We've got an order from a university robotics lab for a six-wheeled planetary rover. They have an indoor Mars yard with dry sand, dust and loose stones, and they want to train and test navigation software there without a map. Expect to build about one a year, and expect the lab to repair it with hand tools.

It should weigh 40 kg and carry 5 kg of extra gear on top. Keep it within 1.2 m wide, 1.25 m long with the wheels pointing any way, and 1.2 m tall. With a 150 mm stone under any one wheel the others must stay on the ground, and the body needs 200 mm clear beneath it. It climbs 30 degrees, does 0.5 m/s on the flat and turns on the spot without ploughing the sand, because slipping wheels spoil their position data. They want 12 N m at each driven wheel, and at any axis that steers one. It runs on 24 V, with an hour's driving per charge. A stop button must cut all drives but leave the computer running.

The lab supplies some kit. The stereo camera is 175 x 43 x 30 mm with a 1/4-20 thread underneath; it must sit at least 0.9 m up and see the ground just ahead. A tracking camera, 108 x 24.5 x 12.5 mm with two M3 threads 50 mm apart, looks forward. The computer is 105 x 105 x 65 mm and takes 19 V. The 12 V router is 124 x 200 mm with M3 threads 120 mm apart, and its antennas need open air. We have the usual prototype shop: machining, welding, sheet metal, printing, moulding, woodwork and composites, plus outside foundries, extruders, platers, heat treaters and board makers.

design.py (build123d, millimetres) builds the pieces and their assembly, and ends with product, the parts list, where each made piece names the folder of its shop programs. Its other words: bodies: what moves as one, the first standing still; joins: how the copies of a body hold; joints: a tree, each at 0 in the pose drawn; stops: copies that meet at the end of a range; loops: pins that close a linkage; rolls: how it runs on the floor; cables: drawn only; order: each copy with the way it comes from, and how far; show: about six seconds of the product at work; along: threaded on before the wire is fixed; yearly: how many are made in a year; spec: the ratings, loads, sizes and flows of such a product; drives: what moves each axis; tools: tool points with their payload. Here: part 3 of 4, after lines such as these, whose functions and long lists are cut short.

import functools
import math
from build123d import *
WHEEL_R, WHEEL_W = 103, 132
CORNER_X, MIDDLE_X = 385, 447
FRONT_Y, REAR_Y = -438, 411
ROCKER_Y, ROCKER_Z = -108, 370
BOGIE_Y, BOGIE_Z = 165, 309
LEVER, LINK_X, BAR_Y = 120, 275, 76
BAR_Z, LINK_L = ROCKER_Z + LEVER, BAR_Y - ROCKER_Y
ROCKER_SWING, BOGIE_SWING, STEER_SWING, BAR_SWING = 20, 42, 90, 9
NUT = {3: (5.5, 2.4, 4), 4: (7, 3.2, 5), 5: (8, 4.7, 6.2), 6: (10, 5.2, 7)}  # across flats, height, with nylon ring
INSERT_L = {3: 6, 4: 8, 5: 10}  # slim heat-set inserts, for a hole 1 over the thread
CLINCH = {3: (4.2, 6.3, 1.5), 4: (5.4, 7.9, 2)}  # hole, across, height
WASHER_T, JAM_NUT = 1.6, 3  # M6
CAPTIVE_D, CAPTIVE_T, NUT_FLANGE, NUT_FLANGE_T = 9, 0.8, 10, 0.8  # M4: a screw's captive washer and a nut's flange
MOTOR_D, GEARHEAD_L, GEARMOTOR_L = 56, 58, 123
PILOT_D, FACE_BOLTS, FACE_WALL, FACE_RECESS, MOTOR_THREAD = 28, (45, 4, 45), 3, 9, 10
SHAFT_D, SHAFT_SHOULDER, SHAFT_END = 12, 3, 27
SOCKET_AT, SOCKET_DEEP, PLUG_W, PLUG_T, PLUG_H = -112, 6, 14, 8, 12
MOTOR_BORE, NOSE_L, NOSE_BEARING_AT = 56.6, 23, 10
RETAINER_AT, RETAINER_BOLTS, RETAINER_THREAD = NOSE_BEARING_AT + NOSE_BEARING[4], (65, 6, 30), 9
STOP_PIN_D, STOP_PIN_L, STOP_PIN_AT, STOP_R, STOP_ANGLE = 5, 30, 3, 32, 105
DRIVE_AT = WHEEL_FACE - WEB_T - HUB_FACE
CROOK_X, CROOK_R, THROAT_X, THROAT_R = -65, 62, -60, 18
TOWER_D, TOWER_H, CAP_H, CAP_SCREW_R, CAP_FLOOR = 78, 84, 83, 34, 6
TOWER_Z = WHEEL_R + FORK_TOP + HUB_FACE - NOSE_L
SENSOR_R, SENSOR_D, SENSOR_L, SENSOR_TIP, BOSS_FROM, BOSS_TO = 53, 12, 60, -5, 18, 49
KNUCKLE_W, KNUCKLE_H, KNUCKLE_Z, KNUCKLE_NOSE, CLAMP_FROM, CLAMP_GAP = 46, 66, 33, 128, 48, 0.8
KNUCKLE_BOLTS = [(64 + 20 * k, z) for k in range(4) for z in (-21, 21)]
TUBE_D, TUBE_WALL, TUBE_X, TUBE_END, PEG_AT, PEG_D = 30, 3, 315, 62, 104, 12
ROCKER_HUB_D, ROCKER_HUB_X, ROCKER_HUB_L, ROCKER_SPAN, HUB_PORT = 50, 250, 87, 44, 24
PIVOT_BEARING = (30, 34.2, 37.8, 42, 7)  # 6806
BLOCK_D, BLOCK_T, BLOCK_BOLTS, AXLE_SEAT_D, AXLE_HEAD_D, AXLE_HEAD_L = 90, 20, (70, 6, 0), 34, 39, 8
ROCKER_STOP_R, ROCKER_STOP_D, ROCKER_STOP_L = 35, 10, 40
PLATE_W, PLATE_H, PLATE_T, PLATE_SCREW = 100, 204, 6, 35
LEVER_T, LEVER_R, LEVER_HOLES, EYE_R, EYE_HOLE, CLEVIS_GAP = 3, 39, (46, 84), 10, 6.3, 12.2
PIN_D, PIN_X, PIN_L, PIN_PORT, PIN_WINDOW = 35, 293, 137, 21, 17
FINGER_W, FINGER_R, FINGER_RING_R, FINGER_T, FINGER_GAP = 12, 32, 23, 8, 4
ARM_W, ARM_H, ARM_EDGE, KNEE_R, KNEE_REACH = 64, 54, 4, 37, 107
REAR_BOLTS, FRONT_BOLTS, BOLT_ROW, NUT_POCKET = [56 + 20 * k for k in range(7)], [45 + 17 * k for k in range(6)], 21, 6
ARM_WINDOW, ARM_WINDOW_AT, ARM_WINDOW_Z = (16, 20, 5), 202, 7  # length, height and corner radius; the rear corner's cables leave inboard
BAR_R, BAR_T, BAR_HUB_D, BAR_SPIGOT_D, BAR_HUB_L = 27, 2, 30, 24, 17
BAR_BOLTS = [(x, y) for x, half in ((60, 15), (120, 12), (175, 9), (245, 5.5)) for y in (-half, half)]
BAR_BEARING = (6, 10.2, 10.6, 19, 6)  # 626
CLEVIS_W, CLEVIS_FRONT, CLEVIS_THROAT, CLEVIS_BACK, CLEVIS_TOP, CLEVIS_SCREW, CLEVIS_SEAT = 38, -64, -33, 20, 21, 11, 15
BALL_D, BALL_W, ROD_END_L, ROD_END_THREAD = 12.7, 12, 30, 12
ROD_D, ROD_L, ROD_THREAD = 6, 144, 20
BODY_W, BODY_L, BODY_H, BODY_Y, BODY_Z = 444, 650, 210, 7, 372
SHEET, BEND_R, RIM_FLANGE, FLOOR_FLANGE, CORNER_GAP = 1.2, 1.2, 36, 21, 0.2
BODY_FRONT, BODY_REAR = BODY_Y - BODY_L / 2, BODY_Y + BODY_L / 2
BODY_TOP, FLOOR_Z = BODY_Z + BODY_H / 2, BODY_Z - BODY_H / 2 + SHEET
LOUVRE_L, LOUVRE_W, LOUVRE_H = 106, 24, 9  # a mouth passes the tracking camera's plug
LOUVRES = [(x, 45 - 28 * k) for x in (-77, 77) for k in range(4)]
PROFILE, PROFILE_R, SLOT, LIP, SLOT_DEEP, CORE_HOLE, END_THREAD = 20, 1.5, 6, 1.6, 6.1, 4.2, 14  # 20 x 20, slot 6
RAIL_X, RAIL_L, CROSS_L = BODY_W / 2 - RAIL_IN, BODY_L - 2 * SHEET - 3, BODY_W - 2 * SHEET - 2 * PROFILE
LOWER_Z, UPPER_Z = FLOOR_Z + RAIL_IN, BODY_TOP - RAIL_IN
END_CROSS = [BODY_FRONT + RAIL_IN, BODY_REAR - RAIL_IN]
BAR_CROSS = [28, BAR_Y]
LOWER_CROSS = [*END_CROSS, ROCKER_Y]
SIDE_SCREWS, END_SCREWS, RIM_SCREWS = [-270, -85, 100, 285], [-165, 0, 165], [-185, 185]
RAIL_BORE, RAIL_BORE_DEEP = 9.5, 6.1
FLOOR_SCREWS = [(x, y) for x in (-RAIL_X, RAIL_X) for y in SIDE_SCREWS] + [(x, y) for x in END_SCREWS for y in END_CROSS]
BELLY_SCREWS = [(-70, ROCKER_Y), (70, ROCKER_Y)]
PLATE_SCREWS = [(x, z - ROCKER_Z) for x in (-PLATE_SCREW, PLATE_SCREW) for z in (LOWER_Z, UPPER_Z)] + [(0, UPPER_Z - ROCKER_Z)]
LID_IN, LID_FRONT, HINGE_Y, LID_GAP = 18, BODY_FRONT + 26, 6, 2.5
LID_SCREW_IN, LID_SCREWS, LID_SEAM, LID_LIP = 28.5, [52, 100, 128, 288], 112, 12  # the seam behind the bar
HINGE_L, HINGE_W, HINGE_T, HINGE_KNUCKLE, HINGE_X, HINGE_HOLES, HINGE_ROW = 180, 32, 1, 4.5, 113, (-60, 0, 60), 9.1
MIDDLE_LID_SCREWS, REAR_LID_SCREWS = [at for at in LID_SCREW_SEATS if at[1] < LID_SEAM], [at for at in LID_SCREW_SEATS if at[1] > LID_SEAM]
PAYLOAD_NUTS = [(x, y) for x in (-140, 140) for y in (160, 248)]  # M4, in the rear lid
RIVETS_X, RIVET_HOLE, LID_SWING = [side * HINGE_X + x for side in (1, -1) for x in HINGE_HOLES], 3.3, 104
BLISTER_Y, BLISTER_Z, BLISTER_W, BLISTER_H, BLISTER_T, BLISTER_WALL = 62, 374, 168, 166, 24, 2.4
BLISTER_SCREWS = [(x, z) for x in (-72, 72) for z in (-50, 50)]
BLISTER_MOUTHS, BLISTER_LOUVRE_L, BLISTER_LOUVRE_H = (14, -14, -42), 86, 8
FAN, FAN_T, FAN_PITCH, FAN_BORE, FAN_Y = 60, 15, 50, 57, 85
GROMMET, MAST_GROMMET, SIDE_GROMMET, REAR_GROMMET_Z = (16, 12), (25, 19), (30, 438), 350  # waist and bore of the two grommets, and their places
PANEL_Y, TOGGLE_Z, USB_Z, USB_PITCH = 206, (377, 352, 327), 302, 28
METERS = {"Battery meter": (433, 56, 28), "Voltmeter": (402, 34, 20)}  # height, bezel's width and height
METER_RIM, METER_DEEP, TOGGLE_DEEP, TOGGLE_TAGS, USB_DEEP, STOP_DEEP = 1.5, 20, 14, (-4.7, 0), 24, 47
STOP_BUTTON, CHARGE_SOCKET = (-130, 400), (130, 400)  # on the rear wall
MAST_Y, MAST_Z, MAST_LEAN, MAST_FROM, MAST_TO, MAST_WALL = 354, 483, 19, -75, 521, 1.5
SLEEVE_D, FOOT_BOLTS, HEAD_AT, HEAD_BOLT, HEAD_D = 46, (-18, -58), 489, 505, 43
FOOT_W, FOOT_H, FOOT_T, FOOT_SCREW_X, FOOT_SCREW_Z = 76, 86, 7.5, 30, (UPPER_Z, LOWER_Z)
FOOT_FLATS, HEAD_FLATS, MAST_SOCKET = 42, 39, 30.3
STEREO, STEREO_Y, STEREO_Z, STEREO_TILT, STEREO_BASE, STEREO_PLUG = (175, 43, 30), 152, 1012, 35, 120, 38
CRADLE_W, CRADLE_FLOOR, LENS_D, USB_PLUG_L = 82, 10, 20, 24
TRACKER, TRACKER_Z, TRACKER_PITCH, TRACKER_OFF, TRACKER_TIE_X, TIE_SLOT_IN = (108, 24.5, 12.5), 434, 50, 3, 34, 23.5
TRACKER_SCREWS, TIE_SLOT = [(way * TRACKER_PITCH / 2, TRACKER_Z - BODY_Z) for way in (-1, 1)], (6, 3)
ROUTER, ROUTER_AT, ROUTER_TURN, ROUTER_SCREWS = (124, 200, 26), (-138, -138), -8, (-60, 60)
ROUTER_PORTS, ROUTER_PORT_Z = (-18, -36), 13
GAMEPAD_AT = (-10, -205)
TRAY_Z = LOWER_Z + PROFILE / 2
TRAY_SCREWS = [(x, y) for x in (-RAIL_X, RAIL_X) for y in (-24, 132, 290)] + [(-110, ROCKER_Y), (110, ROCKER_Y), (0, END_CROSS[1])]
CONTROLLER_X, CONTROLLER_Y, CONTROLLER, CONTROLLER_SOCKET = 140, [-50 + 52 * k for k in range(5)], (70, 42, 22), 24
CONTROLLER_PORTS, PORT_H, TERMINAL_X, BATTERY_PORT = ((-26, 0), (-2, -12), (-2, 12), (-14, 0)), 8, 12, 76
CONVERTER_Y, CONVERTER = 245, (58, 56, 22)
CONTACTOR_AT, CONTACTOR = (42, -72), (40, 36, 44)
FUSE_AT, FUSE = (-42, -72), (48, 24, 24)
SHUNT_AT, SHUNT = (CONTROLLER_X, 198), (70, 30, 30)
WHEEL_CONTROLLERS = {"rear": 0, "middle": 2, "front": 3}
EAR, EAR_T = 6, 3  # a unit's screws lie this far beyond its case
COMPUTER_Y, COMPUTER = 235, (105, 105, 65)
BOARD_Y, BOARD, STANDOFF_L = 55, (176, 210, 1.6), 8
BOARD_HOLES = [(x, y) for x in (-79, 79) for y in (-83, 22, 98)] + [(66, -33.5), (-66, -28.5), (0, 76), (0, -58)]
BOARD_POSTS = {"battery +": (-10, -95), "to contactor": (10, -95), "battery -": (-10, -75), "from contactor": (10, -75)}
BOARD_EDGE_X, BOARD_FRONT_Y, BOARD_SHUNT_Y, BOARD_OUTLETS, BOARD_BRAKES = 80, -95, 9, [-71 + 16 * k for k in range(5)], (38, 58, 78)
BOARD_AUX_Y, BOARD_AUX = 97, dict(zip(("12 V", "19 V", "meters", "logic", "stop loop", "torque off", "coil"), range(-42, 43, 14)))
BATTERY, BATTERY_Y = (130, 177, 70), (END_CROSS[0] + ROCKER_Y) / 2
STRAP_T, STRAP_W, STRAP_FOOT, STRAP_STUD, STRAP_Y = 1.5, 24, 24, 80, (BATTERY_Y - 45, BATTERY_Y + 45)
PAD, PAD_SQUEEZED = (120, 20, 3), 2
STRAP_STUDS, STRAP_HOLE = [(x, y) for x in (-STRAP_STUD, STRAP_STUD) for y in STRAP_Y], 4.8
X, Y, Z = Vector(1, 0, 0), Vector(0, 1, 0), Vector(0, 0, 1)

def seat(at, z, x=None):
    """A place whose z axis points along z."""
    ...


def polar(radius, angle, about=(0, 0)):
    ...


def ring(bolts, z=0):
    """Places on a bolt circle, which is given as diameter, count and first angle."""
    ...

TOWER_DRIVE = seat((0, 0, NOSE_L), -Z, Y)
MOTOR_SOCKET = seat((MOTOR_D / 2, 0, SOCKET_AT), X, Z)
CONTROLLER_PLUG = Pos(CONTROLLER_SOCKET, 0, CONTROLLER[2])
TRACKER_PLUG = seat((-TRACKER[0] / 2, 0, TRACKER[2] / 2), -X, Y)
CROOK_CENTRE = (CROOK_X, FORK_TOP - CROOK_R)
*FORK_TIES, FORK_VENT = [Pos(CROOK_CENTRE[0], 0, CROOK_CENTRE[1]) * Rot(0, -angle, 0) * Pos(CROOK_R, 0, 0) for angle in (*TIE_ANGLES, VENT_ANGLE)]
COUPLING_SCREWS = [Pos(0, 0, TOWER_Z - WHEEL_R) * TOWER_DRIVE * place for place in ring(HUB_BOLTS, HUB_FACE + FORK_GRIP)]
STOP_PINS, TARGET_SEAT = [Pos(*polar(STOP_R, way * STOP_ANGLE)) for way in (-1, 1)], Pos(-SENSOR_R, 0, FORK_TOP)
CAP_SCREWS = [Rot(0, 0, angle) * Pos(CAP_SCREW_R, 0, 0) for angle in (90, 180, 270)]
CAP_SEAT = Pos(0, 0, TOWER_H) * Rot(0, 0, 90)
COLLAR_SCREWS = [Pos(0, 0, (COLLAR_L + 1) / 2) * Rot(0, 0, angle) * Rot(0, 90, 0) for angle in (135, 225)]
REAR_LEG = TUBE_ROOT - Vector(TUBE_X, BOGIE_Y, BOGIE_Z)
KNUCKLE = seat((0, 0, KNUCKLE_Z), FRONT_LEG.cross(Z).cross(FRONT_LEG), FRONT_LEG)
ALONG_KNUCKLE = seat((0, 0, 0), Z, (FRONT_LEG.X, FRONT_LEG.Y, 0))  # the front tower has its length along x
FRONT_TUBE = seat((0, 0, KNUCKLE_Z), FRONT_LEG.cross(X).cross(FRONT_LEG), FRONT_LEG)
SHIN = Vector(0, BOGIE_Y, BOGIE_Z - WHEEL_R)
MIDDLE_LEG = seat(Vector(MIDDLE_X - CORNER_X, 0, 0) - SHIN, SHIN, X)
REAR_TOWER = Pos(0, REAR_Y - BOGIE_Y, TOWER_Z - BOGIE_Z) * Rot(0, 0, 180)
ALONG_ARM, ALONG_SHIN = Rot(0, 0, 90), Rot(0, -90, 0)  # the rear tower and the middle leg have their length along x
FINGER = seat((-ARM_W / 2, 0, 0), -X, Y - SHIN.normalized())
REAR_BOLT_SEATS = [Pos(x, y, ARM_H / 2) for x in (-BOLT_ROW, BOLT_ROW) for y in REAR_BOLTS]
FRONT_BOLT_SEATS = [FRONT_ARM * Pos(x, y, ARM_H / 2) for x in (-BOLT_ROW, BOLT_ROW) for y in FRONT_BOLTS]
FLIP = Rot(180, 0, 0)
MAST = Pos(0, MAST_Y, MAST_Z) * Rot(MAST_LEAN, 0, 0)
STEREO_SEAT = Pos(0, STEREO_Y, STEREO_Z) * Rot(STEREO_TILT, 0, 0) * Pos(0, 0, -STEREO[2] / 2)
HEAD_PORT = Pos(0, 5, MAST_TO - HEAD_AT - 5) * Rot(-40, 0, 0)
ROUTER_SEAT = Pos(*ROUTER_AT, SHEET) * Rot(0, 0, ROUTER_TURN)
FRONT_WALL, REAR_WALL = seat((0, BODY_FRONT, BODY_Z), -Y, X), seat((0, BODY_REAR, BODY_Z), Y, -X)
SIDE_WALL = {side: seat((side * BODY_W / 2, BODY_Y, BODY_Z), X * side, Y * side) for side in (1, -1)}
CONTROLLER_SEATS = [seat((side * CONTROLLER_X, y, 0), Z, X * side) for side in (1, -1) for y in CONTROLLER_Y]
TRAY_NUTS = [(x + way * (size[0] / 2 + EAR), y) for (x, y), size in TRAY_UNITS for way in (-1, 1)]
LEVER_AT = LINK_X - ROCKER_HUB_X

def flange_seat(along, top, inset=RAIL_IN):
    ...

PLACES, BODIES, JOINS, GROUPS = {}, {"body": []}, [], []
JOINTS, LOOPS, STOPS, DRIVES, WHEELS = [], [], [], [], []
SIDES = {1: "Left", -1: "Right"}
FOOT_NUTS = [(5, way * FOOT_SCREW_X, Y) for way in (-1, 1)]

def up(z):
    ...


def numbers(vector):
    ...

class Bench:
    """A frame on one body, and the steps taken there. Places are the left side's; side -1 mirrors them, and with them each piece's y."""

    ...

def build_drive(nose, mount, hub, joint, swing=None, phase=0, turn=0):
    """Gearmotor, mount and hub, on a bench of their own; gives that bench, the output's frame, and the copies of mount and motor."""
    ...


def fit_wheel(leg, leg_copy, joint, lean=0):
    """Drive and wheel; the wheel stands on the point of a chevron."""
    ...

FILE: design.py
def fit_corner(tower, tower_copy, corner, turn):
    """Steering drive, cap, sensor and fork; turn is how far the tower is turned from a front one."""
    nose, joint = tower.at(TOWER_DRIVE), corner + " steering"
    tower.put_all("Insert M3", [CAP_SEAT * place for place in CAP_SCREWS], travel=20, press=tower_copy)
    nose.put_all("Insert M3", ring(RETAINER_BOLTS), press=tower_copy)
    drive, _, mount, motor = build_drive(nose, "Steering mount", "Steering coupling", joint, [-STEER_SWING, STEER_SWING], turn, turn)
    drive.put_all("Steering stop pin", [place * up(STOP_PIN_AT) for place in STOP_PINS], press=mount)
    nose.fit(joint + " drive", drive, travel=160)
    nose.put_all("Cap screw M3x30", ring(RETAINER_BOLTS, NOSE_L), travel=50)
    tower.put("Tower cap", CAP_SEAT, travel=90)
    tower.put_all("Cap screw M3x12", [CAP_SEAT * place * up(CAP_FLOOR) for place in CAP_SCREWS], travel=100)
    nose.put("Motor plug", MOTOR_SOCKET, travel=25, press=motor)
    sensor = tower.at(Pos(0, -SENSOR_R, 0))
    sensor.put("Homing sensor", up(SENSOR_TIP), travel=180)
    sensor.put("Sensor nut", up(BOSS_TO), travel=130)
    sensor.put("Sensor nut", up(BOSS_FROM) * FLIP)
    fork = Bench(joint, tower.frame * Rot(0, 0, turn) * up(WHEEL_R - TOWER_Z), tower.side)
    fork_copy = fork.put("Fork")
    fork.put("Insert M4", TARGET_SEAT, travel=20, press=fork_copy)
    fork.put("Homing target", TARGET_SEAT)
    fork.put_all("Fork sleeve", COUPLING_SCREWS, press=fork_copy)
    fork.tie("Cable tie", FORK_TIES, fork_copy)
    tower.fit(corner + " fork", fork, -Z)
    fitted = Bench(joint, fork.frame, tower.side, tower.steps)
    fitted.put_all("Washer screw M4x30", COUPLING_SCREWS)
    fit_wheel(fitted, fork_copy, corner + " wheel")


def build_bogie(rocker, finger):
    side, hand = rocker.side, SIDES[rocker.side]
    name, pivot = f"{hand.lower()} bogie", rocker.at(Pos(CORNER_X, BOGIE_Y, BOGIE_Z))
    swing = [-BOGIE_SWING, BOGIE_SWING]
    bogie = pivot.joint(name, swing, X * side, holds_by="load").aside()  # it swings freely, and the ground under the wheels sets it
    knee = bogie.put(f"{hand} bogie knee")
    STOPS.extend({"joint": name, "at": end, "between": [knee, finger]} for end in swing)
    for way in (X, -X):
        bogie.at(seat(way * (ARM_W / 2 - PIVOT_BEARING[4]), way)).bearing(6806, knee, rocker.body)
    tower = bogie.put(f"{hand} rear tower", ALONG_ARM, -Z, 70)
    leg = bogie.put(f"{hand} middle leg", MIDDLE_LEG * ALONG_SHIN, -X, 130)
    for seats in (REAR_BOLT_SEATS, FRONT_BOLT_SEATS):
        bogie.bolt("Washer screw M4x55", "Flange nut M4", seats, ARM_H - NUT_POCKET)
    fit_wheel(bogie.at(MIDDLE_LEG), leg, f"{hand.lower()} middle wheel", SHIN.get_angle(Z))
    fit_corner(bogie.at(REAR_TOWER), tower, f"{hand.lower()} rear", 180)
    rocker.fit(name + " with wheels", bogie, X, 100)
    collar = pivot.at(seat((ARM_W / 2, 0, 0), X, -Z))
    collar.put("Bogie collar")
    for place in COLLAR_SCREWS:
        collar.put("Set screw", place * up(PIVOT_BEARING[0] / 2 - 0.03 + 8), travel=25)


def build_rocker(rover, side, dowel):
    hand = SIDES[side]
    name, swing = f"{hand.lower()} rocker", [-ROCKER_SWING, ROCKER_SWING]
    pivot = Bench("body", seat((ROCKER_HUB_X, ROCKER_Y, ROCKER_Z), X, Y), side, rover.steps)
    pivot.joint(name, swing, Z * side, holds_by="load")  # it swings freely, and the ground under the wheels sets it
    rocker = Bench(name, side=side)
    hub, tower = rocker.at(pivot.frame), rocker.at(Pos(CORNER_X, FRONT_Y, TOWER_Z))
    hub_copy = hub.put(f"{hand} rocker hub")
    lever = hub.put("Lever plate", up(LEVER_AT - CLEVIS_GAP / 2 - LEVER_T) * Rot(0, 0, 90), -Z, weld=hub_copy)
    hub.put("Lever plate", up(LEVER_AT + CLEVIS_GAP / 2) * Rot(0, 0, 90), travel=70, weld=hub_copy)
    STOPS.extend({"joint": name, "at": end, "between": [lever, dowel]} for end in swing)
    front_tube = tower.put("Front rocker tube", FRONT_TUBE, -X, weld=hub_copy)
    rear_tube = rocker.put("Rear rocker tube", seat((TUBE_X, BOGIE_Y, BOGIE_Z), X, REAR_LEG), -X, weld=hub_copy)
    pin = rocker.put("Bogie pin", seat((PIN_X, BOGIE_Y, BOGIE_Z), X, REAR_LEG), -X, weld=rear_tube)
    finger = rocker.put("Stop finger", Pos(CORNER_X, BOGIE_Y, BOGIE_Z) * FINGER * up(FINGER_GAP), -Z, 100, weld=pin)
    for place in (up(PIVOT_BEARING[4]) * FLIP, up(ROCKER_SPAN - PIVOT_BEARING[4])):
        hub.at(place).bearing(6806, hub_copy, "body")
    corner = tower.aside()
    tower_copy = corner.put(f"{hand} front tower", ALONG_KNUCKLE)
    fit_corner(corner, tower_copy, f"{hand.lower()} front", 0)
    outboard = Plane(FRONT_TUBE).z_dir
    tower.fit(f"{hand.lower()} front corner", corner, -outboard)
    tower.put(f"{hand} tube clamp", KNUCKLE, -Y)
    tower.at(KNUCKLE).bolt("Washer screw M4x55", "Flange nut M4", [seat((x, -KNUCKLE_W / 2, z), -Y) for x, z in KNUCKLE_BOLTS], KNUCKLE_W)
    build_bogie(rocker, finger)
    rover.fit(f"{hand.lower()} suspension", rocker, X, 120)
    pivot.put("Circlip", up(ROCKER_SPAN), travel=60)
    return Bench(name, side=side, steps=rover.steps)


def build_bar(rover):
    pivot = rover.at(Pos(0, BAR_Y, BAR_Z))
    bar, face = pivot.joint("differential", [-BAR_SWING, BAR_SWING], holds_by="load").aside(), CLEVIS_GAP / 2 + BAR_T  # the two links set it
    hub, inset = bar.put("Bar hub"), BAR_HUB_L / 2 - BAR_BEARING[4]
    bar.at(FLIP * up(inset)).bearing(626, hub, "body")
    Bench("body", bar.frame, steps=bar.steps).put("Bearing spacer", up(-inset))
    bar.at(up(inset)).bearing(626, hub, "body")
    bar.put("Bar plate", up(-face), -Z)
    bar.put_all("Bar core", [Location(), Rot(0, 0, 180)])
    bar.put("Bar plate", up(CLEVIS_GAP / 2))
    bar.bolt("Button screw M3x25", "Lock nut M3", [Pos(side * x, y, -face) * FLIP for side in SIDES for x, y in BAR_BOLTS], 2 * face)
    rover.fit("differential bar", bar, [(0, 60, 0), (0, 0, 80)])
    pivot.put("Pivot bolt", up(CLEVIS_SEAT), travel=80)
    under = pivot.at(up(UPPER_Z - PROFILE / 2 - BAR_Z) * FLIP)
    under.put("Washer M6")
    under.put("Lock nut M6", up(WASHER_T))


def build_link(rocker):
    side, name = rocker.side, f"{SIDES[rocker.side].lower()} link"
    ends = [seat((LINK_X, ROCKER_Y, BAR_Z), -Y, Z), seat((LINK_X, BAR_Y, BAR_Z), Y, -X)]
    holders = [rocker.at(ends[0]), Bench("differential", ends[1], side, rocker.steps)]
    holders[0].joint(name, {"tilt": [-9, 9], "lean": [-25, 25], "turn": [-9, 9]}, -Z, "ball")
    LOOPS.append({"between": [name, "differential"], "type": "ball", "at": numbers(holders[1].point()), "axis": numbers(holders[1].way(Y))})
    link = Bench(name, side=side)
    link.put("Link rod", seat((LINK_X, ROCKER_Y + (LINK_L - ROD_L) / 2, BAR_Z), Y))
    for end, holder in zip(ends, holders):
        link.put("Jam nut", end * up(-ROD_END_L - JAM_NUT))
        link.at(end).step([link.at(end).copy("Rod end"), holder.copy("Rod end ball")])
    rocker.fit(name + " with ends", link, [(0, 30, 0), (30, 0, 0)])
    for holder in holders:
        across = holder.at(seat((0, 0, 0), -Y if holder is holders[0] else Y, Z))
        grip = CLEVIS_GAP + 2 * (LEVER_T if holder is holders[0] else BAR_T)
        across.bolt("Button screw M6x30", "Lock nut M6", [up(grip / 2)], grip)


def fit_member(frame, piece, place, nuts, way=Z):
    """A length of profile with its slot nuts, which slide in from its end to their places; nuts: thread, point on the profile's axis, the way the slot faces."""
    member = frame.aside()
    name, length = member.put(piece, place), Plane(place).z_dir
    for d in sorted({d for d, _, _ in nuts}):
        member.put_all(f"Slot nut M{d}", [seat(Vector(at) + face * (PROFILE / 2 - LIP), face, length) for size, at, face in nuts if size == d], X, RAIL_L)
    frame.fit(name.lower() + " with nuts", member, way, 40)


def build_frame(frame, rail, z, rail_nuts, cross_nuts):
    """Two long rails, screwed to the ends of the cross members; the nuts are listed as thread, place along the profile, and face."""
    def fit_rail(side):
        nuts = [(d, (side * RAIL_X, y, z), face) for d, y, face in rail_nuts] + [(5, (side * RAIL_X, ROCKER_Y + y, z), X * side) for y, high in PLATE_SCREWS if high == z - ROCKER_Z]
        fit_member(frame, rail, seat((side * RAIL_X, BODY_Y, z), Y, X * side), nuts, X * side)

    fit_rail(1)
    for y, nuts in cross_nuts.items():
        if nuts:
            fit_member(frame, "Cross member", seat((0, y, z), X, Z), [(d, (x, y, z), face) for d, x, face in nuts], -X)
        else:
            frame.put("Differential member", seat((0, y, z), X, Z), -Z)
    fit_rail(-1)
    for side in SIDES:
        frame.put_all("Cap screw M5x25", [seat((side * (RAIL_X + PROFILE / 2 - RAIL_BORE_DEEP), y, z), X * side) for y in cross_nuts])


def build_tray(rover):
    tray = rover.aside(up(TRAY_Z))
    sheet, top = tray.put("Tray"), tray.at(up(SHEET))
    tray.put_all("Clinch nut M3", [Pos(*at) * FLIP for at in TRAY_NUTS], press=sheet)
    tray.put_all("Standoff", [Pos(x, BOARD_Y + y) for x, y in BOARD_HOLES], -Z, press=sheet)
    controllers = top.put_all("Motor controller", CONTROLLER_SEATS)
    for side, volts in ((1, 19), (-1, 12)):
        top.put(f"Converter {volts} V", Pos(side * CONTROLLER_X, CONVERTER_Y))
    top.put("Contactor", Pos(*CONTACTOR_AT))
    top.put("Main fuse", Pos(*FUSE_AT))
    top.put("Shunt regulator", Pos(*SHUNT_AT))
    top.put("Computer", Pos(0, COMPUTER_Y), travel=70)
    top.put_all("Button screw M3x8", [Pos(*at, EAR_T) for at in TRAY_NUTS], travel=70)
    for place, controller in zip(CONTROLLER_SEATS, controllers):
        top.put("Motor plug", place * CONTROLLER_PLUG, press=controller)
    board = tray.at(Pos(0, BOARD_Y, STANDOFF_L))
    board.put("Distribution board", travel=70)
    board.put_all("Button screw M3x6", [Pos(*at, BOARD[2]) for at in BOARD_HOLES], travel=70)
    rover.fit("electronics tray", tray)


def screw_plate(rover, side, rail_z):
    """A side wall's screws into the rail at this height."""
    rover.put_all("Button screw M5x12", [seat((side * (BODY_W / 2 + PLATE_T), ROCKER_Y + y, rail_z), X * side) for y, z in PLATE_SCREWS if z == rail_z - ROCKER_Z], travel=80)

def build_base(rover):
    """Lower frame, floor, tray and battery slide in like a drawer, on the side walls' bottom flanges."""
    base = rover.aside()
    cross_nuts = {y: [(4, x, -Z) for x, at in FLOOR_SCREWS + BELLY_SCREWS if at == y] + [(4, x, Z) for x, at in TRAY_SCREWS if at == y] for y in LOWER_CROSS}
    cross_nuts[END_CROSS[1]] += FOOT_NUTS
    build_frame(base, "Lower rail", LOWER_Z, [(4, y, -Z) for y in SIDE_SCREWS] + [(4, y, Z) for x, y in TRAY_SCREWS if x == RAIL_X], cross_nuts)
    floor = base.aside(up(FLOOR_Z))
    floor.put_all("Stud", [Pos(*at) for at in STRAP_STUDS], -Z, press=floor.put("Floor"))
    base.fit("floor with studs", floor, -Z)
    base.put_all("Button screw M4x6", [Pos(*at, FLOOR_Z) * FLIP for at in BELLY_SCREWS])
    build_tray(base)
    base.put_all("Button screw M4x6", [Pos(*at, TRAY_Z + SHEET) for at in TRAY_SCREWS], travel=80)
    bay = base.at(up(FLOOR_Z + SHEET))
    bay.put("Battery", Pos(0, BATTERY_Y), travel=100)
    for y in STRAP_Y:
        strap = bay.aside(Pos(0, y))
        name = strap.put("Battery strap")
        strap.put("Battery pad", up(BATTERY[2] + PAD_SQUEEZED), -Z, 80, glue=name)
        bay.fit(name.lower() + " with pad", strap, travel=100)
    bay.put_all("Lock nut M4", [Pos(*at, STRAP_T) for at in STRAP_STUDS], travel=100)
    rover.fit("base", base, Y, BODY_L + 20)
    for side in SIDES:
        screw_plate(rover, side, LOWER_Z)


def fit_controls(wall_bench, panel):
    """Meters, switches and the USB socket of the right wall."""
    def at(z):
        return Pos(BODY_Y - PANEL_Y, z - BODY_Z)

    for meter, (z, _, _) in METERS.items():
        seat_bench = wall_bench.at(at(z))
        copies = [seat_bench.copy(meter), seat_bench.copy(meter + " window")]
        seat_bench.step(copies)
        JOINS.extend([[copies[0], panel, "snap"], [*copies, "glue"]])  # the window comes fixed in its meter
    wall_bench.put_all("Toggle switch", [at(z) * up(-SHEET) * Rot(0, 0, 90) for z in TOGGLE_Z], -Z)
    wall_bench.put_all("Toggle nut", [at(z) for z in TOGGLE_Z])
    wall_bench.put("USB socket", at(USB_Z) * up(-SHEET), -Z)
    wall_bench.put_all("Button screw M3x8", [at(USB_Z) * Pos(way * USB_PITCH / 2, 0) for way in (-1, 1)])
    wall_bench.put("Grommet", Pos(BODY_Y - SIDE_GROMMET[0], SIDE_GROMMET[1] - BODY_Z), snap=panel)


def build_side(rover, side):
    """A side wall with the rocker's axle, fan and blister; gives the stop dowel."""
    wall_bench = rover.aside(SIDE_WALL[side])
    panel = wall_bench.put(f"{SIDES[side]} panel")
    wall_bench.put_all("Clinch nut M4", [flange_seat(side * (y - BODY_Y), 1, LID_SCREW_IN) * up(-SHEET) * FLIP for y in LID_SCREWS], press=panel)
    pivot = wall_bench.at(Pos(side * (ROCKER_Y - BODY_Y), ROCKER_Z - BODY_Z))
    pivot.put("Side plate")
    block = pivot.aside(up(PLATE_T))
    block_copy = block.put("Rocker block")
    axle = block.put("Rocker axle", way=-Z, travel=80, press=block_copy)
    sleeve = block.at(up(-AXLE_HEAD_L) * FLIP)
    sleeve.tie("Bundle tie", [up(6)], sleeve.put("Axle grommet", press=axle))  # drawn tight on the five cables once they are threaded
    dowel = block.put("Rocker stop pin", Pos(0, -ROCKER_STOP_R, 2), press=block_copy)
    pivot.fit(f"{SIDES[side].lower()} block with axle", block)
    pivot.bolt("Cap screw M5x35", "Lock nut M5", ring(BLOCK_BOLTS, PLATE_T + BLOCK_T), BLOCK_T + PLATE_T + SHEET)
    fan = wall_bench.at(Pos(side * (FAN_Y - BODY_Y), BLISTER_Z - BODY_Z))
    fan.put("Fan", up(-SHEET) * FLIP)
    fan.bolt("Button screw M4x25", "Lock nut M4", list(GridLocations(FAN_PITCH, FAN_PITCH, 2, 2)), SHEET + FAN_T)
    if side < 0:
        fit_controls(wall_bench, panel)
    blister = wall_bench.aside(Pos(side * (BLISTER_Y - BODY_Y), BLISTER_Z - BODY_Z))
    blister.put_all("Insert M3", [Pos(*at) * FLIP for at in BLISTER_SCREWS], press=blister.put("Blister"))
    wall_bench.fit(f"{SIDES[side].lower()} blister", blister)
    Bench("body", blister.frame, steps=wall_bench.steps).put_all("Button screw M3x6", [Pos(*at, -SHEET) * FLIP for at in BLISTER_SCREWS])
    rover.fit(f"{SIDES[side].lower()} wall", wall_bench, [(0, 3, 0), (0, 0, 120)])  # its top flange hangs on the upper rail
    screw_plate(rover, side, UPPER_Z)
    return dowel


def build_top_frame(frame):
    rim = [(4, x, Z) for x in RIM_SCREWS]
    cross_nuts = {END_CROSS[0]: rim, END_CROSS[1]: rim + FOOT_NUTS, **{y: [] for y in BAR_CROSS}}
    build_frame(frame, "Upper rail", UPPER_Z, [], cross_nuts)
    clevis, screws = frame.aside(), [Pos(way * CLEVIS_SCREW, BAR_CROSS[0], UPPER_Z) * FLIP for way in (-1, 1)]
    clevis_copy = clevis.put("Bar clevis", Pos(0, BAR_Y, BAR_Z))
    clevis.put_all("Insert M5", [place * up(-PROFILE / 2) for place in screws], press=clevis_copy)
    frame.fit("clevis with inserts", clevis)
    frame.put_all("Button screw M5x30", [place * up(PROFILE / 2) for place in screws])
    return clevis_copy


def build_ends(rover):
    front = rover.aside(FRONT_WALL)
    front_panel = front.put("Front panel")
    front.put_all("Camera spacer", [Pos(*at) for at in TRACKER_SCREWS])
    camera = front.at(Pos(0, TRACKER_Z - BODY_Z, TRACKER_OFF))
    tracker = camera.copy("Tracking camera")
    camera.step([tracker, camera.copy("Tracking window")])
    front.put_all("Button screw M3x8", [Pos(*at, -SHEET) * FLIP for at in TRACKER_SCREWS])
    camera.put("USB plug", TRACKER_PLUG, travel=20, press=tracker)
    rover.fit("front wall", front)
    rear = rover.aside(REAR_WALL)
    rear.put("Mast grommet", Pos(0, REAR_GROMMET_Z - BODY_Z), snap=rear.put("Rear panel"))
    button, socket = [rear.at(Pos(-x, z - BODY_Z)) for x, z in (STOP_BUTTON, CHARGE_SOCKET)]
    button.put("Stop button")
    button.put("Stop button nut", up(-SHEET) * FLIP)
    button.put("Stop contacts", way=-Z)
    socket.put("Charging socket", up(-SHEET), -Z)
    socket.put("Charging socket nut")
    rover.fit("rear wall", rear, travel=80)
    rover.put("Mast foot", Pos(0, MAST_Y, MAST_Z), Y)
    rover.put_all("Button screw M5x14", [seat((way * FOOT_SCREW_X, BODY_REAR + FOOT_T, z), Y) for way in (-1, 1) for z in FOOT_SCREW_Z], travel=80)
    rover.put_all("Button screw M4x8", [Pos(*at, FLOOR_Z - SHEET) * FLIP for at in FLOOR_SCREWS])
    rover.put_all("Button screw M4x6", [Pos(x, y, BODY_TOP) for x in RIM_SCREWS for y in END_CROSS], travel=50)
    rover.at(FRONT_WALL).tie("Camera tie", [Pos(way * TRACKER_TIE_X, 0) for way in (-1, 1)], front_panel)


def build_front_lid(rover, clevis):
    """The front lid is riveted to its hinges, and these to the middle lid."""
    top = rover.at(up(BODY_TOP))
    knuckle_bench = top.at(Pos(0, HINGE_Y, SHEET + HINGE_KNUCKLE / 2))
    knuckle_bench.joint("lid", [0, LID_SWING], -X, holds_by="hand")
    lid = Bench("lid", top.frame)
    sheet = lid.put("Front lid")
    STOPS.append({"joint": "lid", "at": LID_SWING, "between": [sheet, clevis]})
    for side in SIDES:
        place = Pos(side * HINGE_X, HINGE_Y, SHEET) * Rot(0, 0, -90)
        lid.step([top.at(place).copy("Fixed hinge leaf"), lid.at(place).copy("Moving hinge leaf")])
    lid.put_all("Rivet", [Pos(x, HINGE_Y - HINGE_ROW, SHEET + HINGE_T) for x in RIVETS_X])
    lid.put("Router", ROUTER_SEAT)
    lid.put_all("Button screw M3x6", [ROUTER_SEAT * Pos(0, y, -SHEET) * FLIP for y in ROUTER_SCREWS])
    rover.fit("front lid with router", lid)
    top.put_all("Rivet", [Pos(x, HINGE_Y + HINGE_ROW, SHEET + HINGE_T) for x in RIVETS_X], travel=50)
    return Bench("lid", top.frame, steps=rover.steps)


def cross_bolts(bench, heights, flats):
    bench.bolt("Washer screw M4x50", "Flange nut M4", [seat((-flats / 2, 0, z), -X) for z in heights], flats)


def build_mast(rover):
    head = rover.aside()
    head.put("Mast head", STEREO_SEAT)
    camera = head.at(STEREO_SEAT)
    lenses = [camera.at(seat((way * STEREO_BASE / 2, 2 - STEREO[1] / 2, STEREO[2] / 2), -Y)).copy("Lens") for way in (-1, 1)]
    camera.step([camera.copy("Stereo camera"), *lenses])
    camera.put("Camera screw", up(-CRADLE_FLOOR) * FLIP, travel=80)
    mast = rover.aside(MAST)
    mast.put("Mast")
    mast.fit("mast head with camera", head, Plane(MAST).z_dir)
    cross_bolts(mast, [HEAD_BOLT], HEAD_FLATS)
    rover.fit("mast with head", mast, travel=100)
    cross_bolts(rover.at(MAST), FOOT_BOLTS, FOOT_FLATS)


def screw_lid(rover, piece, screws, way=Z, travel=60):
    rover.put(piece, up(BODY_TOP), way, travel)
    rover.put_all("Button screw M4x6", [Pos(*at, BODY_TOP + SHEET) for at in screws], travel=50)


def build_rear_lid(rover):
    """Clinch nuts under the lid take the screws of extra gear."""
    lid = rover.aside(up(BODY_TOP))
    lid.put_all("Clinch nut M4", [Pos(*at) * FLIP for at in PAYLOAD_NUTS], press=lid.put("Rear lid"))
    rover.fit("rear lid with nuts", lid)
    rover.put_all("Button screw M4x6", [Pos(*at, BODY_TOP + SHEET) for at in REAR_LID_SCREWS], travel=50)


def build_rover():
    rover = Bench("body")
    clevis = build_top_frame(rover)
    dowels = {side: build_side(rover, side) for side in SIDES}
    build_bar(rover)
    screw_lid(rover, "Middle lid", MIDDLE_LID_SCREWS, Y, 100)
    build_base(rover)
    build_ends(rover)
    build_mast(rover)
    lid = build_front_lid(rover, clevis)
    for side in SIDES:
        build_link(build_rocker(rover, side, dowels[side]))
    knot = rover.at(seat((9 - BODY_W / 2, *SIDE_GROMMET), X, Z))
    rover.steps.append({"put": [knot.copy("Lead tie")], "in_place": "tied"})  # a pull on the router's leads ends at the grommet
    build_rear_lid(rover)
    lid.at(Pos(*GAMEPAD_AT, SHEET)).joint("game controller", [0, 100], kind="slide", loose=True).put("Game controller", travel=100)
    return GROUPS + rover.steps


ORDER = build_rover()


# ---------------------------------------------------------------- Cables; inside the body and the limbs

CABLES, BODY = [], Bench("body")
MOTOR_CABLE, BEND_RATIO, DECK = 6, 3.3, TRAY_Z + SHEET
PALE, RED, BLUE, WHITE, SHEATH = "#c3c9c9 rubber", "#b4232d rubber", "#1f7fd0 rubber", "white rubber", "black rubber"


def via(bench, *points, ease=1):
    """Corners of a cable's way; with ease its bends widen, as far as the straights allow."""
    return [(bench.body, bench.point(point), ease) for point in points]


def cable(d, finish, *runs):
    """A cable of straights and arcs along the corners."""
    bodies, points, eases = zip(*[corner for run in runs for corner in run])
    spans = [b - a for a, b in zip(points, points[1:])]
    ways = [span.normalized() for span in spans]
    turns = [0, *[a.get_angle(b) for a, b in zip(ways, ways[1:])], 0]
    cuts = [BEND_RATIO * d * math.tan(math.radians(turn / 2)) for turn in turns]
    through = [(bodies[0], points[0], ways[0])]
    for k in range(1, len(spans)):
        if turns[k] < 1:
            through.append((bodies[k], points[k], ways[k]))
            continue
        cut = cuts[k] * min(eases[k], spans[k - 1].length / (cuts[k - 1] + cuts[k]), spans[k].length / (cuts[k] + cuts[k + 1]))
        arc, parts = Edge.make_tangent_arc(points[k] - ways[k - 1] * cut, ways[k - 1], points[k] + ways[k] * cut), math.ceil(turns[k] / 46)
        through += [(bodies[k], arc @ (n / parts), arc % (n / parts)) for n in range(parts + 1)]
    through.append((bodies[-1], points[-1], ways[-1]))
    kept = [a for a, b in zip(through, through[1:]) if (b[1] - a[1]).length > 0.5] + through[-1:]
    CABLES.append({"d": d, "finish": finish, "through": [[body, numbers(point), numbers(way)] for body, point, way in kept]})


def arch(d, finish, start, end, height, *corners):
    """Between two terminals that face up, over corners (x, y) at this height."""
    cable(d, finish, via(BODY, start, *[(x, y, height) for x, y in (start[:2], *corners, end[:2])], end))


def to_axle(side, controller, across, high):
    """From a controller's plug to the outer end of the hollow axle, in which the cable lies across and high of the axis."""
    x, y, height = CONTROLLER_X + CONTROLLER_SOCKET, CONTROLLER_Y[controller], 350 + 7 * controller
    lane = (ROCKER_Y + across, ROCKER_Z + high)
    inside = via(Bench("body", side=side), (x, y, DECK + CONTROLLER[2] + PLUG_H), (x, y, height), (x, lane[0], height + 6), (BODY_W / 2 - 18, *lane), (LINK_X, *lane))
    return inside + via(Bench(f"{SIDES[side].lower()} rocker", side=side), (TUBE_X, *lane))


def wire_corner(side, corner, frame, hand, to_wheel, to_steering):
    """The loops at a tower. x is outboard here, and hand turns y toward the leg."""
    leg = Bench(to_wheel[-1][0], frame, side)
    fork = Bench(f"{SIDES[side].lower()} {corner} steering", frame * up(WHEEL_R - TOWER_Z), side)
    plug_r, plug_z, plug_x = MOTOR_D / 2 + PLUG_H, NOSE_L - SOCKET_AT, DRIVE_AT + SOCKET_AT

    def loop(*points):
        return via(leg, *[(x, hand * y, z) for x, y, z in points], ease=3)

    back = [polar(CROOK_R + MOTOR_CABLE / 2 + 1.2, angle, CROOK_CENTRE) for angle in (130, 150, 168, 188, 206)]
    cable(MOTOR_CABLE, PALE, to_wheel, loop((-105, 50, 98), (-150, 22, 72)), via(fork, (-92, 0, 205), (-90, 0, 158), *[(x, 0, z) for x, z in back], ease=10),
          via(fork, (-111, 42, 40), (-92, 80, 36), (plug_x, 80, 0), (plug_x, plug_r, 0), ease=2))
    cable(MOTOR_CABLE, PALE, to_steering, loop((-96, 70, 50), (-80, 76, 118), (0, 76, plug_z), (0, plug_r, plug_z)))
    cable(3, SHEATH, loop((0, -SENSOR_R, SENSOR_TIP + SENSOR_L), (0, -SENSOR_R, 76), (-44, -34, 62), (-48, 16, 56), (-24, 58, 96), (-4.6, 58, plug_z), (-4.6, plug_r, plug_z)))


def wire_side(side):
    hand, gap = SIDES[side].lower(), MOTOR_CABLE + 0.2
    rocker, bogie = Bench(f"{hand} rocker", side=side), Bench(f"{hand} bogie", Pos(CORNER_X, BOGIE_Y, BOGIE_Z), side)
    block, pin = rocker.at(Pos(CORNER_X, FRONT_Y, TOWER_Z) * KNUCKLE), rocker.at(seat((0, BOGIE_Y, BOGIE_Z), X, REAR_LEG))

    def forward(controller, high):
        return to_axle(side, controller, -4, high) + via(block, (TUBE_END - 14, 0, high), (TUBE_END - 14, 50, high))

    def to_pin(controller, high):
        return to_axle(side, controller, 2.2, high) + via(pin, (-2, -high, TUBE_X - 2))

    def rearward(controller, high):
        return to_pin(controller, high) + via(bogie, (2, 2, high / 2 - 2), *[(x, ARM_WINDOW_AT, ARM_WINDOW_Z - high / 2) for x in (0, -46)])

    wire_corner(side, "front", Pos(CORNER_X, FRONT_Y, TOWER_Z), 1, forward(WHEEL_CONTROLLERS["front"], gap / 2), forward(1, -gap / 2))
    wire_corner(side, "rear", Pos(CORNER_X, REAR_Y, TOWER_Z), -1, rearward(WHEEL_CONTROLLERS["rear"], -gap), rearward(4, gap))
    duct, plug_x = CORNER_X - MIDDLE_X, DRIVE_AT + SOCKET_AT
    leg = via(bogie.at(MIDDLE_LEG), (duct + 2, 0, SHIN.length - 2), (duct, 0, 202), (duct - 4, 32, 165), (plug_x, 32, 90), (plug_x, 78, 34), (plug_x, 70, 0), (plug_x, MOTOR_D / 2 + PLUG_H, 0))
    cable(MOTOR_CABLE, PALE, to_pin(WHEEL_CONTROLLERS["middle"], 0), leg)


def wire_body():
    board_top, battery_top = TRAY_Z + STANDOFF_L + BOARD[2], FLOOR_Z + SHEET + BATTERY[2] + PORT_H
    wall_x, computer_top = SHEET - BODY_W / 2, DECK + COMPUTER[2]

    def battery(x):
        return x, BATTERY_Y + BATTERY_PORT, battery_top

    def terminal(at, size, way):
        return at[0] + way * TERMINAL_X, at[1], DECK + size[2] + PORT_H

    def aux(name, way=0):
        return BOARD_AUX[name] + 2.5 * way, BOARD_Y + BOARD_AUX_Y, board_top

    def post(name):
        return BOARD_POSTS[name][0], BOARD_Y + BOARD_POSTS[name][1], board_top

    def edge(side, y, way=0):
        return side * BOARD_EDGE_X, BOARD_Y + y - 2.5 * way * side, board_top

    def port(side, y, number):
        return side * (CONTROLLER_X + CONTROLLER_PORTS[number][0]), y + CONTROLLER_PORTS[number][1], DECK + CONTROLLER[2] + PORT_H

    def converter(side, way, y):
        return side * (CONTROLLER_X + way * 26), CONVERTER_Y + y, DECK + CONVERTER[2]

    def computer(x, y):
        return x, COMPUTER_Y + y, computer_top

    def from_wall(d, finish, start, end, height, *corners):
        """From a part in a wall, by corners, down onto a terminal."""
        cable(d, finish, via(BODY, start, *corners, (*end[:2], height), end, ease=2))

    def toggle(number, tag):
        return wall_x + TOGGLE_DEEP, PANEL_Y, TOGGLE_Z[number] + TOGGLE_TAGS[tag]

    def from_toggle(number, tag, finish, end, height, *corners):
        x, y, z = toggle(number, tag)
        from_wall(2, finish, (x, y, z), end, height, (x + 22 - 4 * tag + 6 * number, y, z), *corners)

    # 24 V: battery, main fuse, board, contactor, controllers
    arch(6, RED, battery(-18), terminal(FUSE_AT, FUSE, -1), 372)
    arch(6, RED, terminal(FUSE_AT, FUSE, 1), post("battery +"), 346)
    arch(6, SHEATH, battery(-6), post("battery -"), 380)
    arch(6, RED, terminal(CONTACTOR_AT, CONTACTOR, 1), post("to contactor"), 365)
    arch(6, RED, terminal(CONTACTOR_AT, CONTACTOR, -1), post("from contactor"), 377)
    for way, finish in ((1, RED), (-1, SHEATH)):
        arch(3, finish, edge(1, BOARD_SHUNT_Y, way), terminal(SHUNT_AT, SHUNT, way), 362)
    for side in SIDES:
        for outlet, y in zip(BOARD_OUTLETS, CONTROLLER_Y):
            for way, finish in ((1, RED), (-1, SHEATH)):
                x, _, z = port(side, y, 0)
                arch(3, finish, edge(side, outlet, way), (x, y - 2.5 * way * side, z), 334)
        # The wheel motors' phases, to their braking relays
        for relay, controller in zip(BOARD_BRAKES, WHEEL_CONTROLLERS.values()):
            arch(4, PALE, port(side, CONTROLLER_Y[controller], 3), edge(side, relay), 346)
        # Bus: CAN, logic supply and torque off
        for y, next_y in zip(CONTROLLER_Y, CONTROLLER_Y[1:]):
            arch(4, BLUE, port(side, y, 2), port(side, next_y, 1), 336)
    arch(4, BLUE, computer(44, -46), port(1, CONTROLLER_Y[-1], 2), 372)
    arch(4, BLUE, port(1, CONTROLLER_Y[0], 1), port(-1, CONTROLLER_Y[0], 1), 388)
    x, y, z = port(-1, CONTROLLER_Y[-1], 2)
    for way, name in ((-1, "logic"), (1, "torque off")):
        arch(3, BLUE, aux(name), (x, y + 2 * way, z), 351 + 3 * way)

    # 24 V, switched: converters, meters and the stop loop
    for way, finish in ((-1, RED), (1, SHEATH)):
        arch(2, finish, aux("12 V", way), converter(-1, -1, 3 * way), 340, (-70 + 3 * way, 176))
        arch(2, finish, aux("19 V", way), converter(1, -1, -3 * way), 340, (70 + 3 * way, 170))
        arch(2, finish, aux("coil", way), (CONTACTOR_AT[0] + 3 * way, CONTACTOR_AT[1] + 13, DECK + CONTACTOR[2]), 348)
        from_toggle(0, way > 0, RED, edge(-1, BOARD_FRONT_Y, way), 378 + 2 * way)
        from_toggle(2, way > 0, SHEATH, computer(-46, -20 + 2 * way), 370 + 2 * way, (-150, PANEL_Y + 8, 370 + 2 * way))
        for row, (z, _, _) in enumerate(METERS.values()):
            start = (METER_DEEP - BODY_W / 2, PANEL_Y + 3 * way, z)
            from_wall(2, finish, start, aux("meters", way), 396 - 4 * row, (-170, *start[1:]))
        x, z = CHARGE_SOCKET
        from_wall(3, finish, (x + 3 * way, BODY_REAR - SHEET - 12, z), edge(1, BOARD_FRONT_Y, -way), 410, (x + 3 * way, 270, z))
    x, z = STOP_BUTTON
    stop = [(x + 5 * way, BODY_REAR - STOP_DEEP, z) for way in (-1, 1)]
    from_toggle(1, 0, RED, aux("stop loop", -1), 362)
    cable(2, RED, via(BODY, toggle(1, 1), (-178, PANEL_Y, TOGGLE_Z[1]), (x - 5, 250, z), stop[0], ease=2))
    from_wall(2, RED, stop[1], aux("stop loop", 1), 402, (x + 5, 250, z))

    # 19 V and 12 V
    arch(4, SHEATH, converter(1, -1, 20), computer(44, 30), 374)
    fan_x, fan_y, fan_z = BODY_W / 2 - SHEET - FAN_T / 2, FAN_Y + FAN / 2, BLISTER_Z + 12
    from_wall(3, SHEATH, (-fan_x, fan_y, fan_z), converter(-1, 1, -10), fan_z, (-fan_x, fan_y + 25, fan_z), (-190, 170, fan_z))
    from_wall(3, SHEATH, (fan_x, fan_y, fan_z), converter(-1, 1, 20), 368, (fan_x, fan_y + 25, fan_z), (110, 302, 368), (-120, 302, 368))

    # USB and network
    from_wall(4, SHEATH, (wall_x + USB_DEEP, PANEL_Y, USB_Z), computer(-46, 4), 384, (-84, PANEL_Y, USB_Z), (-84, COMPUTER_Y - 10, 384))
    plug, front = TRACKER[0] / 2 + USB_PLUG_L, BODY.at(FRONT_WALL)
    high, out, mouth = TRACKER_Z - BODY_Z, TRACKER_OFF + TRACKER[2] / 2, LOUVRES[0][1] - LOUVRE_W / 2
    cable(4, BLUE, via(front, (-plug, high, out), (-112, high, out), (-158, 42, 14), (-152, -16, 16), (-92, -26, 15), (-56, 8, 11), (-52, mouth, 2.2), (-50, mouth + 26, -5), ease=5),
          via(BODY, (-50, -262, 440), (-20, COMPUTER_Y - 46, 420), computer(-20, -46), ease=2))
    camera, head = BODY.at(STEREO_SEAT), BODY.at(MAST * up(HEAD_AT) * HEAD_PORT)
    lead = [(STEREO_PLUG, STEREO[1] / 2 + length, STEREO[2] / 2) for length in (14, 42)]
    cable(4, SHEATH, via(camera, *lead, ease=3), via(BODY, (26, 204, 1066), (-4, 208, 1056), ease=3), via(head, (0, 0, 44)), via(BODY.at(MAST), (0, 5, MAST_TO - 5), (0, 5, MAST_FROM - 30)),
          via(BODY, (0, 384, REAR_GROMMET_Z), (0, 306, REAR_GROMMET_Z), (0, 306, 384), (0, COMPUTER_Y + 40, 384), computer(0, 40)))
    router, (hole_y, hole_z) = Bench("lid", up(BODY_TOP) * ROUTER_SEAT), SIDE_GROMMET
    blister = BODY.at(SIDE_WALL[-1] * Pos(BODY_Y - BLISTER_Y, BLISTER_Z - BODY_Z))
    for d, finish, port_y, way, sag, end in ((4, WHITE, ROUTER_PORTS[0], 1, 285, computer(-34, -46)), (3, RED, ROUTER_PORTS[1], -1, 300, converter(-1, 1, 5))):
        start, slot, lip = -ROUTER[0] / 2 - PORT_H, BLISTER_Y - hole_y - 2.5 * way, BLISTER_MOUTHS[0]
        cable(d, finish, via(router, (start, port_y, ROUTER_PORT_Z), (start - 28 + 3 * way, port_y, ROUTER_PORT_Z), ease=2),
              via(BODY, (-252 + 2 * way, -52, 450), (-258 + 2 * way, -40, sag + 10), (-262, hole_y + 10, sag), ease=5),
              via(blister, (slot, lip - 26, BLISTER_T + 11), (slot, lip + 22, 19), (slot, hole_z - BLISTER_Z, 14)),
              via(BODY, (-170, hole_y + 2.5 * way, hole_z), (*end[:2], 412), end, ease=2))


for each_side in SIDES:
    wire_side(each_side)
wire_body()


# ---------------------------------------------------------------- Parts list

GREY, DARK, BLACK = "#4f5d60", "#34383a", "#1a1b1c"
GEARMOTOR = "brushless DC gear motor 56 mm, 24 V 85 W, 3500 rpm, with 62:1 planetary head (12 N m), Hall sensors, encoder and winding thermistor"
OUTPUT_BEARING = "crossed roller bearing 30 x 55 x 10, split outer ring, 8.36 kN, sealed"
THIN_BEARING = "sealed deep-groove ball bearing 6806-2RS, 30 x 42 x 7"
ROD_END = "rod end bearing SI6, female M6, bore 6, with a wide inner ring of 12"
PIANO_HINGE = "piano hinge 32 x 1 x 180, stainless steel"
EMERGENCY_STOP = "emergency stop switch for a 22 mm hole, 40 mm mushroom, latching, 2 NC, 6 A"
TOGGLE = "miniature toggle switch with M6 bush, SPST, 5 A 28 V"
CHARGER = "round charging socket GX16, reversed, with 2 shrouded female contacts, 7 A"
STEREO_CAMERA = "stereo depth camera 175 x 43 x 30, 120 mm baseline, USB 3, 5 V 2 W"
TRACKING_CAMERA = "tracking camera 108 x 24.5 x 12.5 with two fisheye lenses and IMU, USB 3, 5 V 1.5 W"
METER_NAMES = {"Battery meter": "snap-in LED battery gauge 56 x 28, 24 V 0.3 W", "Voltmeter": "snap-in LED panel voltmeter 34 x 20, 24 V 0.2 W"}


def made(material, finish, *names):
    return {name: {"folder": name.lower().replace(" ", "_"), "material": material, "finish": finish} for name in names}


def handed(*names):
    return [f"{hand} {name}" for name in names for hand in SIDES.values()]


def unit(name, material, finish, grams, *threads, **words):
    return {"bought": name, "material": material, "finish": finish, "grams": grams, **({"threads": list(threads)} if threads else {}), **words}


def thread(d, pitch, start, end, at=(0, 0), male=False):
    return {"male": male, "d": d, "pitch": pitch, "from": [*at, start], "to": [*at, end]}


PIECES = {
    **made("rubber", BLACK + " rubber", "Tread"),  # cold-curing urethane of 70 Shore A, which grips stone at 0.8
    **made("PETG", DARK + " plastic", "Rim", "Mast head"),
    **made("PETG", GREY + " plastic", "Fork", "Tower cap", "Bar core", "Bar clevis", "Blister", "Mast foot", *handed("front tower", "tube clamp", "bogie knee", "rear tower", "middle leg")),
    **made("aluminium 6061-T6", "aluminium", "Wheel hub", "Steering coupling", "Steering mount", "Bearing retainer", "Bogie pin", "Bogie collar", "Stop finger", "Front rocker tube", "Rear rocker tube", "Lever plate", "Bar hub", "Mast", *handed("rocker hub")),
    **made("aluminium 6061-T6", GREY + " paint", "Rocker block", "Side plate", "Bar plate"),
    **made("aluminium 6061-T6", DARK + " paint", "Wheel carrier"),
    **made("aluminium 6063-T6", "aluminium", "Lower rail", "Upper rail", "Cross member", "Differential member"),
    **made("aluminium 5052-H32", GREY + " paint", "Front panel", "Rear panel", *handed("panel")),
    **made("aluminium 5052-H32", "aluminium", "Floor", "Front lid", "Middle lid", "Rear lid", "Tray", "Battery strap"),
    **made("stainless steel 303", "stainless steel", "Rocker axle"),
    **made("stainless steel 304", "stainless steel", "Link rod"),
    **made("felt", "grey felt", "Felt ring"),
    **made("FR4", "green", "Distribution board"),
    **{f"Cap screw {size}": {"bought": f"ISO4762 {size}", "finish": "zinc steel"} for size in ("M3x10", "M3x12", "M3x30", "M4x12", "M5x10", "M5x25", "M5x35")},
    **{f"Washer screw M4x{length}": unit(f"socket cap screw M4x{length} with captive washer, ISO 10644, class 8.8", "steel", "zinc steel", grams, thread(4, 0.7, min(0, 20 - length), CAPTIVE_T - length, male=True))
       for length, grams in ((12, 2.2), (30, 3.8), (50, 5.8), (55, 6.3))},
    **{f"Button screw {size}": {"bought": f"ISO7380 {size}", "finish": "zinc steel"} for size in ("M3x6", "M3x8", "M3x25", "M4x6", "M4x8", "M4x25", "M5x12", "M5x14", "M5x30", "M6x30")},
    **{f"Lock nut M{d}": {"bought": f"ISO10511 M{d}"} for d in NUT},
    **{f"Insert M{d}": {"bought": f"INSERT M{d}x{length}"} for d, length in INSERT_L.items()},
    **{f"Clinch nut M{d}": {"bought": f"CLINCH M{d}"} for d in CLINCH},
    **{f"Bearing 626 {part} ring": {"bought": "BEARING 626"} for part in ("outer", "inner")},
    **{f"Slot nut M{d}": unit(f"T-slot nut for profile 20, slot 6, M{d}, with sprung ball, steel", "steel", "zinc steel", 3, thread(d, pitch, 1.3, -3.1)) for d, pitch in ((4, 0.7), (5, 0.8))},
    "Pivot bolt": {"bought": "ISO4762 M6x60", "finish": "zinc steel"},
    "Homing target": {"bought": "ISO4762 M4x8"},
    "Set screw": {"bought": "ISO4026 M6x8"},
    "Jam nut": {"bought": "ISO4035 M6"},
    "Washer M6": {"bought": "ISO7089 M6"},
    "Standoff": {"bought": "STANDOFF M3x8"},
    "Stud": {"bought": "STUD M4x10"},
    "Flange nut M4": unit("nylon-insert lock nut M4 with a plain flange of 10, class 8", "steel", "zinc steel", 1.5, thread(4, 0.7, 0, NUT_FLANGE_T + NUT[4][2])),
    "Rim sleeve": unit("split compression limiter M4 x 6, for a 6 mm hole, steel", "steel", "zinc steel", 0.6),
    "Fork sleeve": unit("split compression limiter M4 x 24, for a 6 mm hole, steel", "steel", "zinc steel", 2.5),
    "Steering stop pin": unit("hardened dowel pin 5 m6 x 30, steel, ISO 8734", "hardened steel, 60 HRC", "ground steel", 4.6),
    "Rocker stop pin": unit("hardened dowel pin 10 m6 x 40, steel, ISO 8734", "hardened steel, 60 HRC", "ground steel", 24.7),
    "Camera screw": unit("socket cap screw 1/4-20 UNC x 5/8", "steel", "blackened steel", 6, thread(6.35, 1.27, 0, -15.9, male=True)),
    "Key": unit("parallel key DIN6885 A 4 x 4 x 20, steel C45", "steel C45", "steel", 2.4),
    "Circlip": unit("shaft circlip DIN 471 30 x 1.5, groove 28.6 x 1.6", "spring steel", "blackened steel", 3.2, flexible=True),
    "Rivet": unit("blind rivet 3.2 x 6, dome, aluminium, grip 1.5 to 3.5", "aluminium", "aluminium", 0.2, set=True),
    "Bearing spacer": unit("round spacer M6 x 5, bore 6.2, outside 8.5, steel", "steel", "zinc steel", 1.2),
    "Camera spacer": unit("round spacer M3 x 3, bore 3.2, outside 6, nylon", "nylon", "black plastic", 0.1),
    "Grommet": unit("rubber grommet for a 16 mm hole, 16 x 12, 1.2 mm panel", "rubber", "black rubber", 1.4, flexible=True),
    "Mast grommet": unit("rubber grommet for a 25 mm hole, 25 x 19, 1.2 mm panel", "rubber", "black rubber", 2.4, flexible=True),
    "Axle grommet": unit("slit rubber sleeve grommet for a 22 mm bore", "rubber", "black rubber", 2.5),
    "Battery pad": unit("self-adhesive EPDM foam pad 120 x 20 x 3", "foam", "black foam", 1),
    "Lead tie": unit("cable tie 3.6 x 100, black nylon", "nylon", "black plastic", 0.5, flexible=True),
    "Bundle tie": unit("cable tie 3.6 x 140, black nylon", "nylon", "black plastic", 0.7, flexible=True),
    "Cable tie": unit("cable tie 3.6 x 100, black nylon", "nylon", "black plastic", 0.5, flexible=True),
    "Camera tie": unit("cable tie 3.6 x 300, nylon, 180 N", "nylon", "black plastic", 1, flexible=True),
    "Output bearing outer ring": unit(OUTPUT_BEARING, "bearing steel", "ground steel", 70.7),
    "Output bearing inner ring": unit(OUTPUT_BEARING, "bearing steel", "ground steel", 49.3),
    "Bearing 6806 outer ring": unit(THIN_BEARING, "bearing steel", "ground steel", 14.8),
    "Bearing 6806 inner ring": unit(THIN_BEARING, "bearing steel", "ground steel", 10.2),
    "Rod end": unit(ROD_END, "steel", "zinc steel", 19.6, thread(6, 1, -ROD_END_L, ROD_END_THREAD - ROD_END_L)),
    "Rod end ball": unit(ROD_END, "bearing steel", "chrome", 5.4),
    "Fixed hinge leaf": unit(PIANO_HINGE, "stainless steel", "stainless steel", 37),
    "Moving hinge leaf": unit(PIANO_HINGE, "stainless steel", "stainless steel", 30),
    "Gearhead": unit(GEARMOTOR, "steel", "steel", 640, *[thread(5, 0.8, 0, -MOTOR_THREAD, numbers(place.position)[:2]) for place in ring(FACE_BOLTS)]),
    "Motor": unit(GEARMOTOR, "steel", DARK + " paint", 610),
    "Gearmotor shaft": unit(GEARMOTOR, "steel", "ground steel", 50, thread(4, 0.7, SHAFT_END, SHAFT_END - MOTOR_THREAD)),
    "Motor plug": unit("keyed motor plug 14 x 8, 3 power pins 10 A and 11 signal pins", "PA6", "black plastic", 5),
    "Homing sensor": unit("inductive proximity sensor M12 x 60, 4 mm, PNP, 24 V", "brass", "nickel", 25, thread(SENSOR_D, 1, 5, SENSOR_L - 2, male=True)),
    "Sensor nut": unit("hex lock nut M12x1, 15 across flats, 2.5 high", "brass", "nickel", 1.9, thread(SENSOR_D, 1, 0, 2.5)),
    "Motor controller": unit("brushless servo controller 24 V 10 A, CANopen, with logic supply, safe torque off, and Hall, encoder, thermistor and homing inputs", "aluminium", "black paint", 85),
    "Shunt regulator": unit("shunt regulator with braking resistor for a 24 V rail, opens at 31 V, 200 W for 30 s", "aluminium", "aluminium", 130),
    "Converter 12 V": unit("DC-DC converter 24 V to 12 V 5 A, potted", "aluminium", "aluminium", 110),
    "Converter 19 V": unit("DC-DC converter 24 V to 19 V 5 A, potted", "aluminium", "aluminium", 110),
    "Contactor": unit("DC contactor 80 A, coil 24 V 3 W", "PA6", "black plastic", 120),
    "Main fuse": unit("MIDI fuse holder with 50 A fuse, 32 V", "PA6", "black plastic", 40),
    "Computer": unit("embedded GPU computer 105 x 105 x 65 with mounting ears, fan, CAN, Ethernet and USB 3, 19 V 30 W", "aluminium", DARK + " paint", 630),
    "Battery": unit("lithium-ion battery pack 24 V 15 Ah, 60 A, with protection board and thermistor", "PVC", "#2a5aa8 plastic", 2400),
    "Fan": unit("axial fan 60 x 15, 12 V 1.5 W", "PBT", "black plastic", 41),
    **{meter: unit(name, "ABS", "black plastic", 14) for meter, name in METER_NAMES.items()},
    **{meter + " window": unit(name, "acrylic", "#e0201c plastic", 1) for meter, name in METER_NAMES.items()},
    "Toggle switch": unit(TOGGLE, "brass", "chrome", 4, thread(6, 0.75, 0, 9, male=True)),
    "Toggle nut": unit(TOGGLE, "brass", "chrome", 0.5, thread(6, 0.75, 0, 2)),
    "USB socket": unit("USB 3 A panel socket with two M3 ears", "PVC", "black plastic", 12, *[thread(3, 0.5, 0, -7, (way * USB_PITCH / 2, 0)) for way in (-1, 1)]),
    "Stop button": unit(EMERGENCY_STOP, "PA6", "#c81e1e plastic", 30, thread(22, 1.5, 0, -13, male=True)),
    "Stop button nut": unit(EMERGENCY_STOP, "PA6", "black plastic", 3, thread(22, 1.5, 0, 6)),
    "Stop contacts": unit(EMERGENCY_STOP, "PA6", "black plastic", 27),
    "Charging socket": unit(CHARGER, "zinc", "chrome", 9, thread(16, 1, 0, 11.5, male=True)),
    "Charging socket nut": unit(CHARGER, "zinc", "chrome", 1.2, thread(16, 1, 0, 2)),
    "Stereo camera": unit(STEREO_CAMERA, "aluminium", BLACK + " paint", 225, thread(6.35, 1.27, 0, 7)),
    "Lens": unit(STEREO_CAMERA, "glass", "#3a4450 plastic", 2),
    "Tracking camera": unit(TRACKING_CAMERA, "aluminium", "aluminium", 52, *[thread(3, 0.5, 0, 5, (way * TRACKER_PITCH / 2, 0)) for way in (-1, 1)]),
    "Tracking window": unit(TRACKING_CAMERA, "glass", BLACK + " plastic", 5),
    "USB plug": unit("USB 3 micro B plug, moulded on its lead", "PVC", "#1f7fd0 plastic", 4),
    "Router": unit("dual-band wireless router with four antennas, 12 V 12 W", "ABS", BLACK + " plastic", 400, *[thread(3, 0.5, 0, 8, (0, y)) for y in ROUTER_SCREWS]),
    "Game controller": unit("wireless game controller", "ABS", "white plastic", 280, prop=True),
}
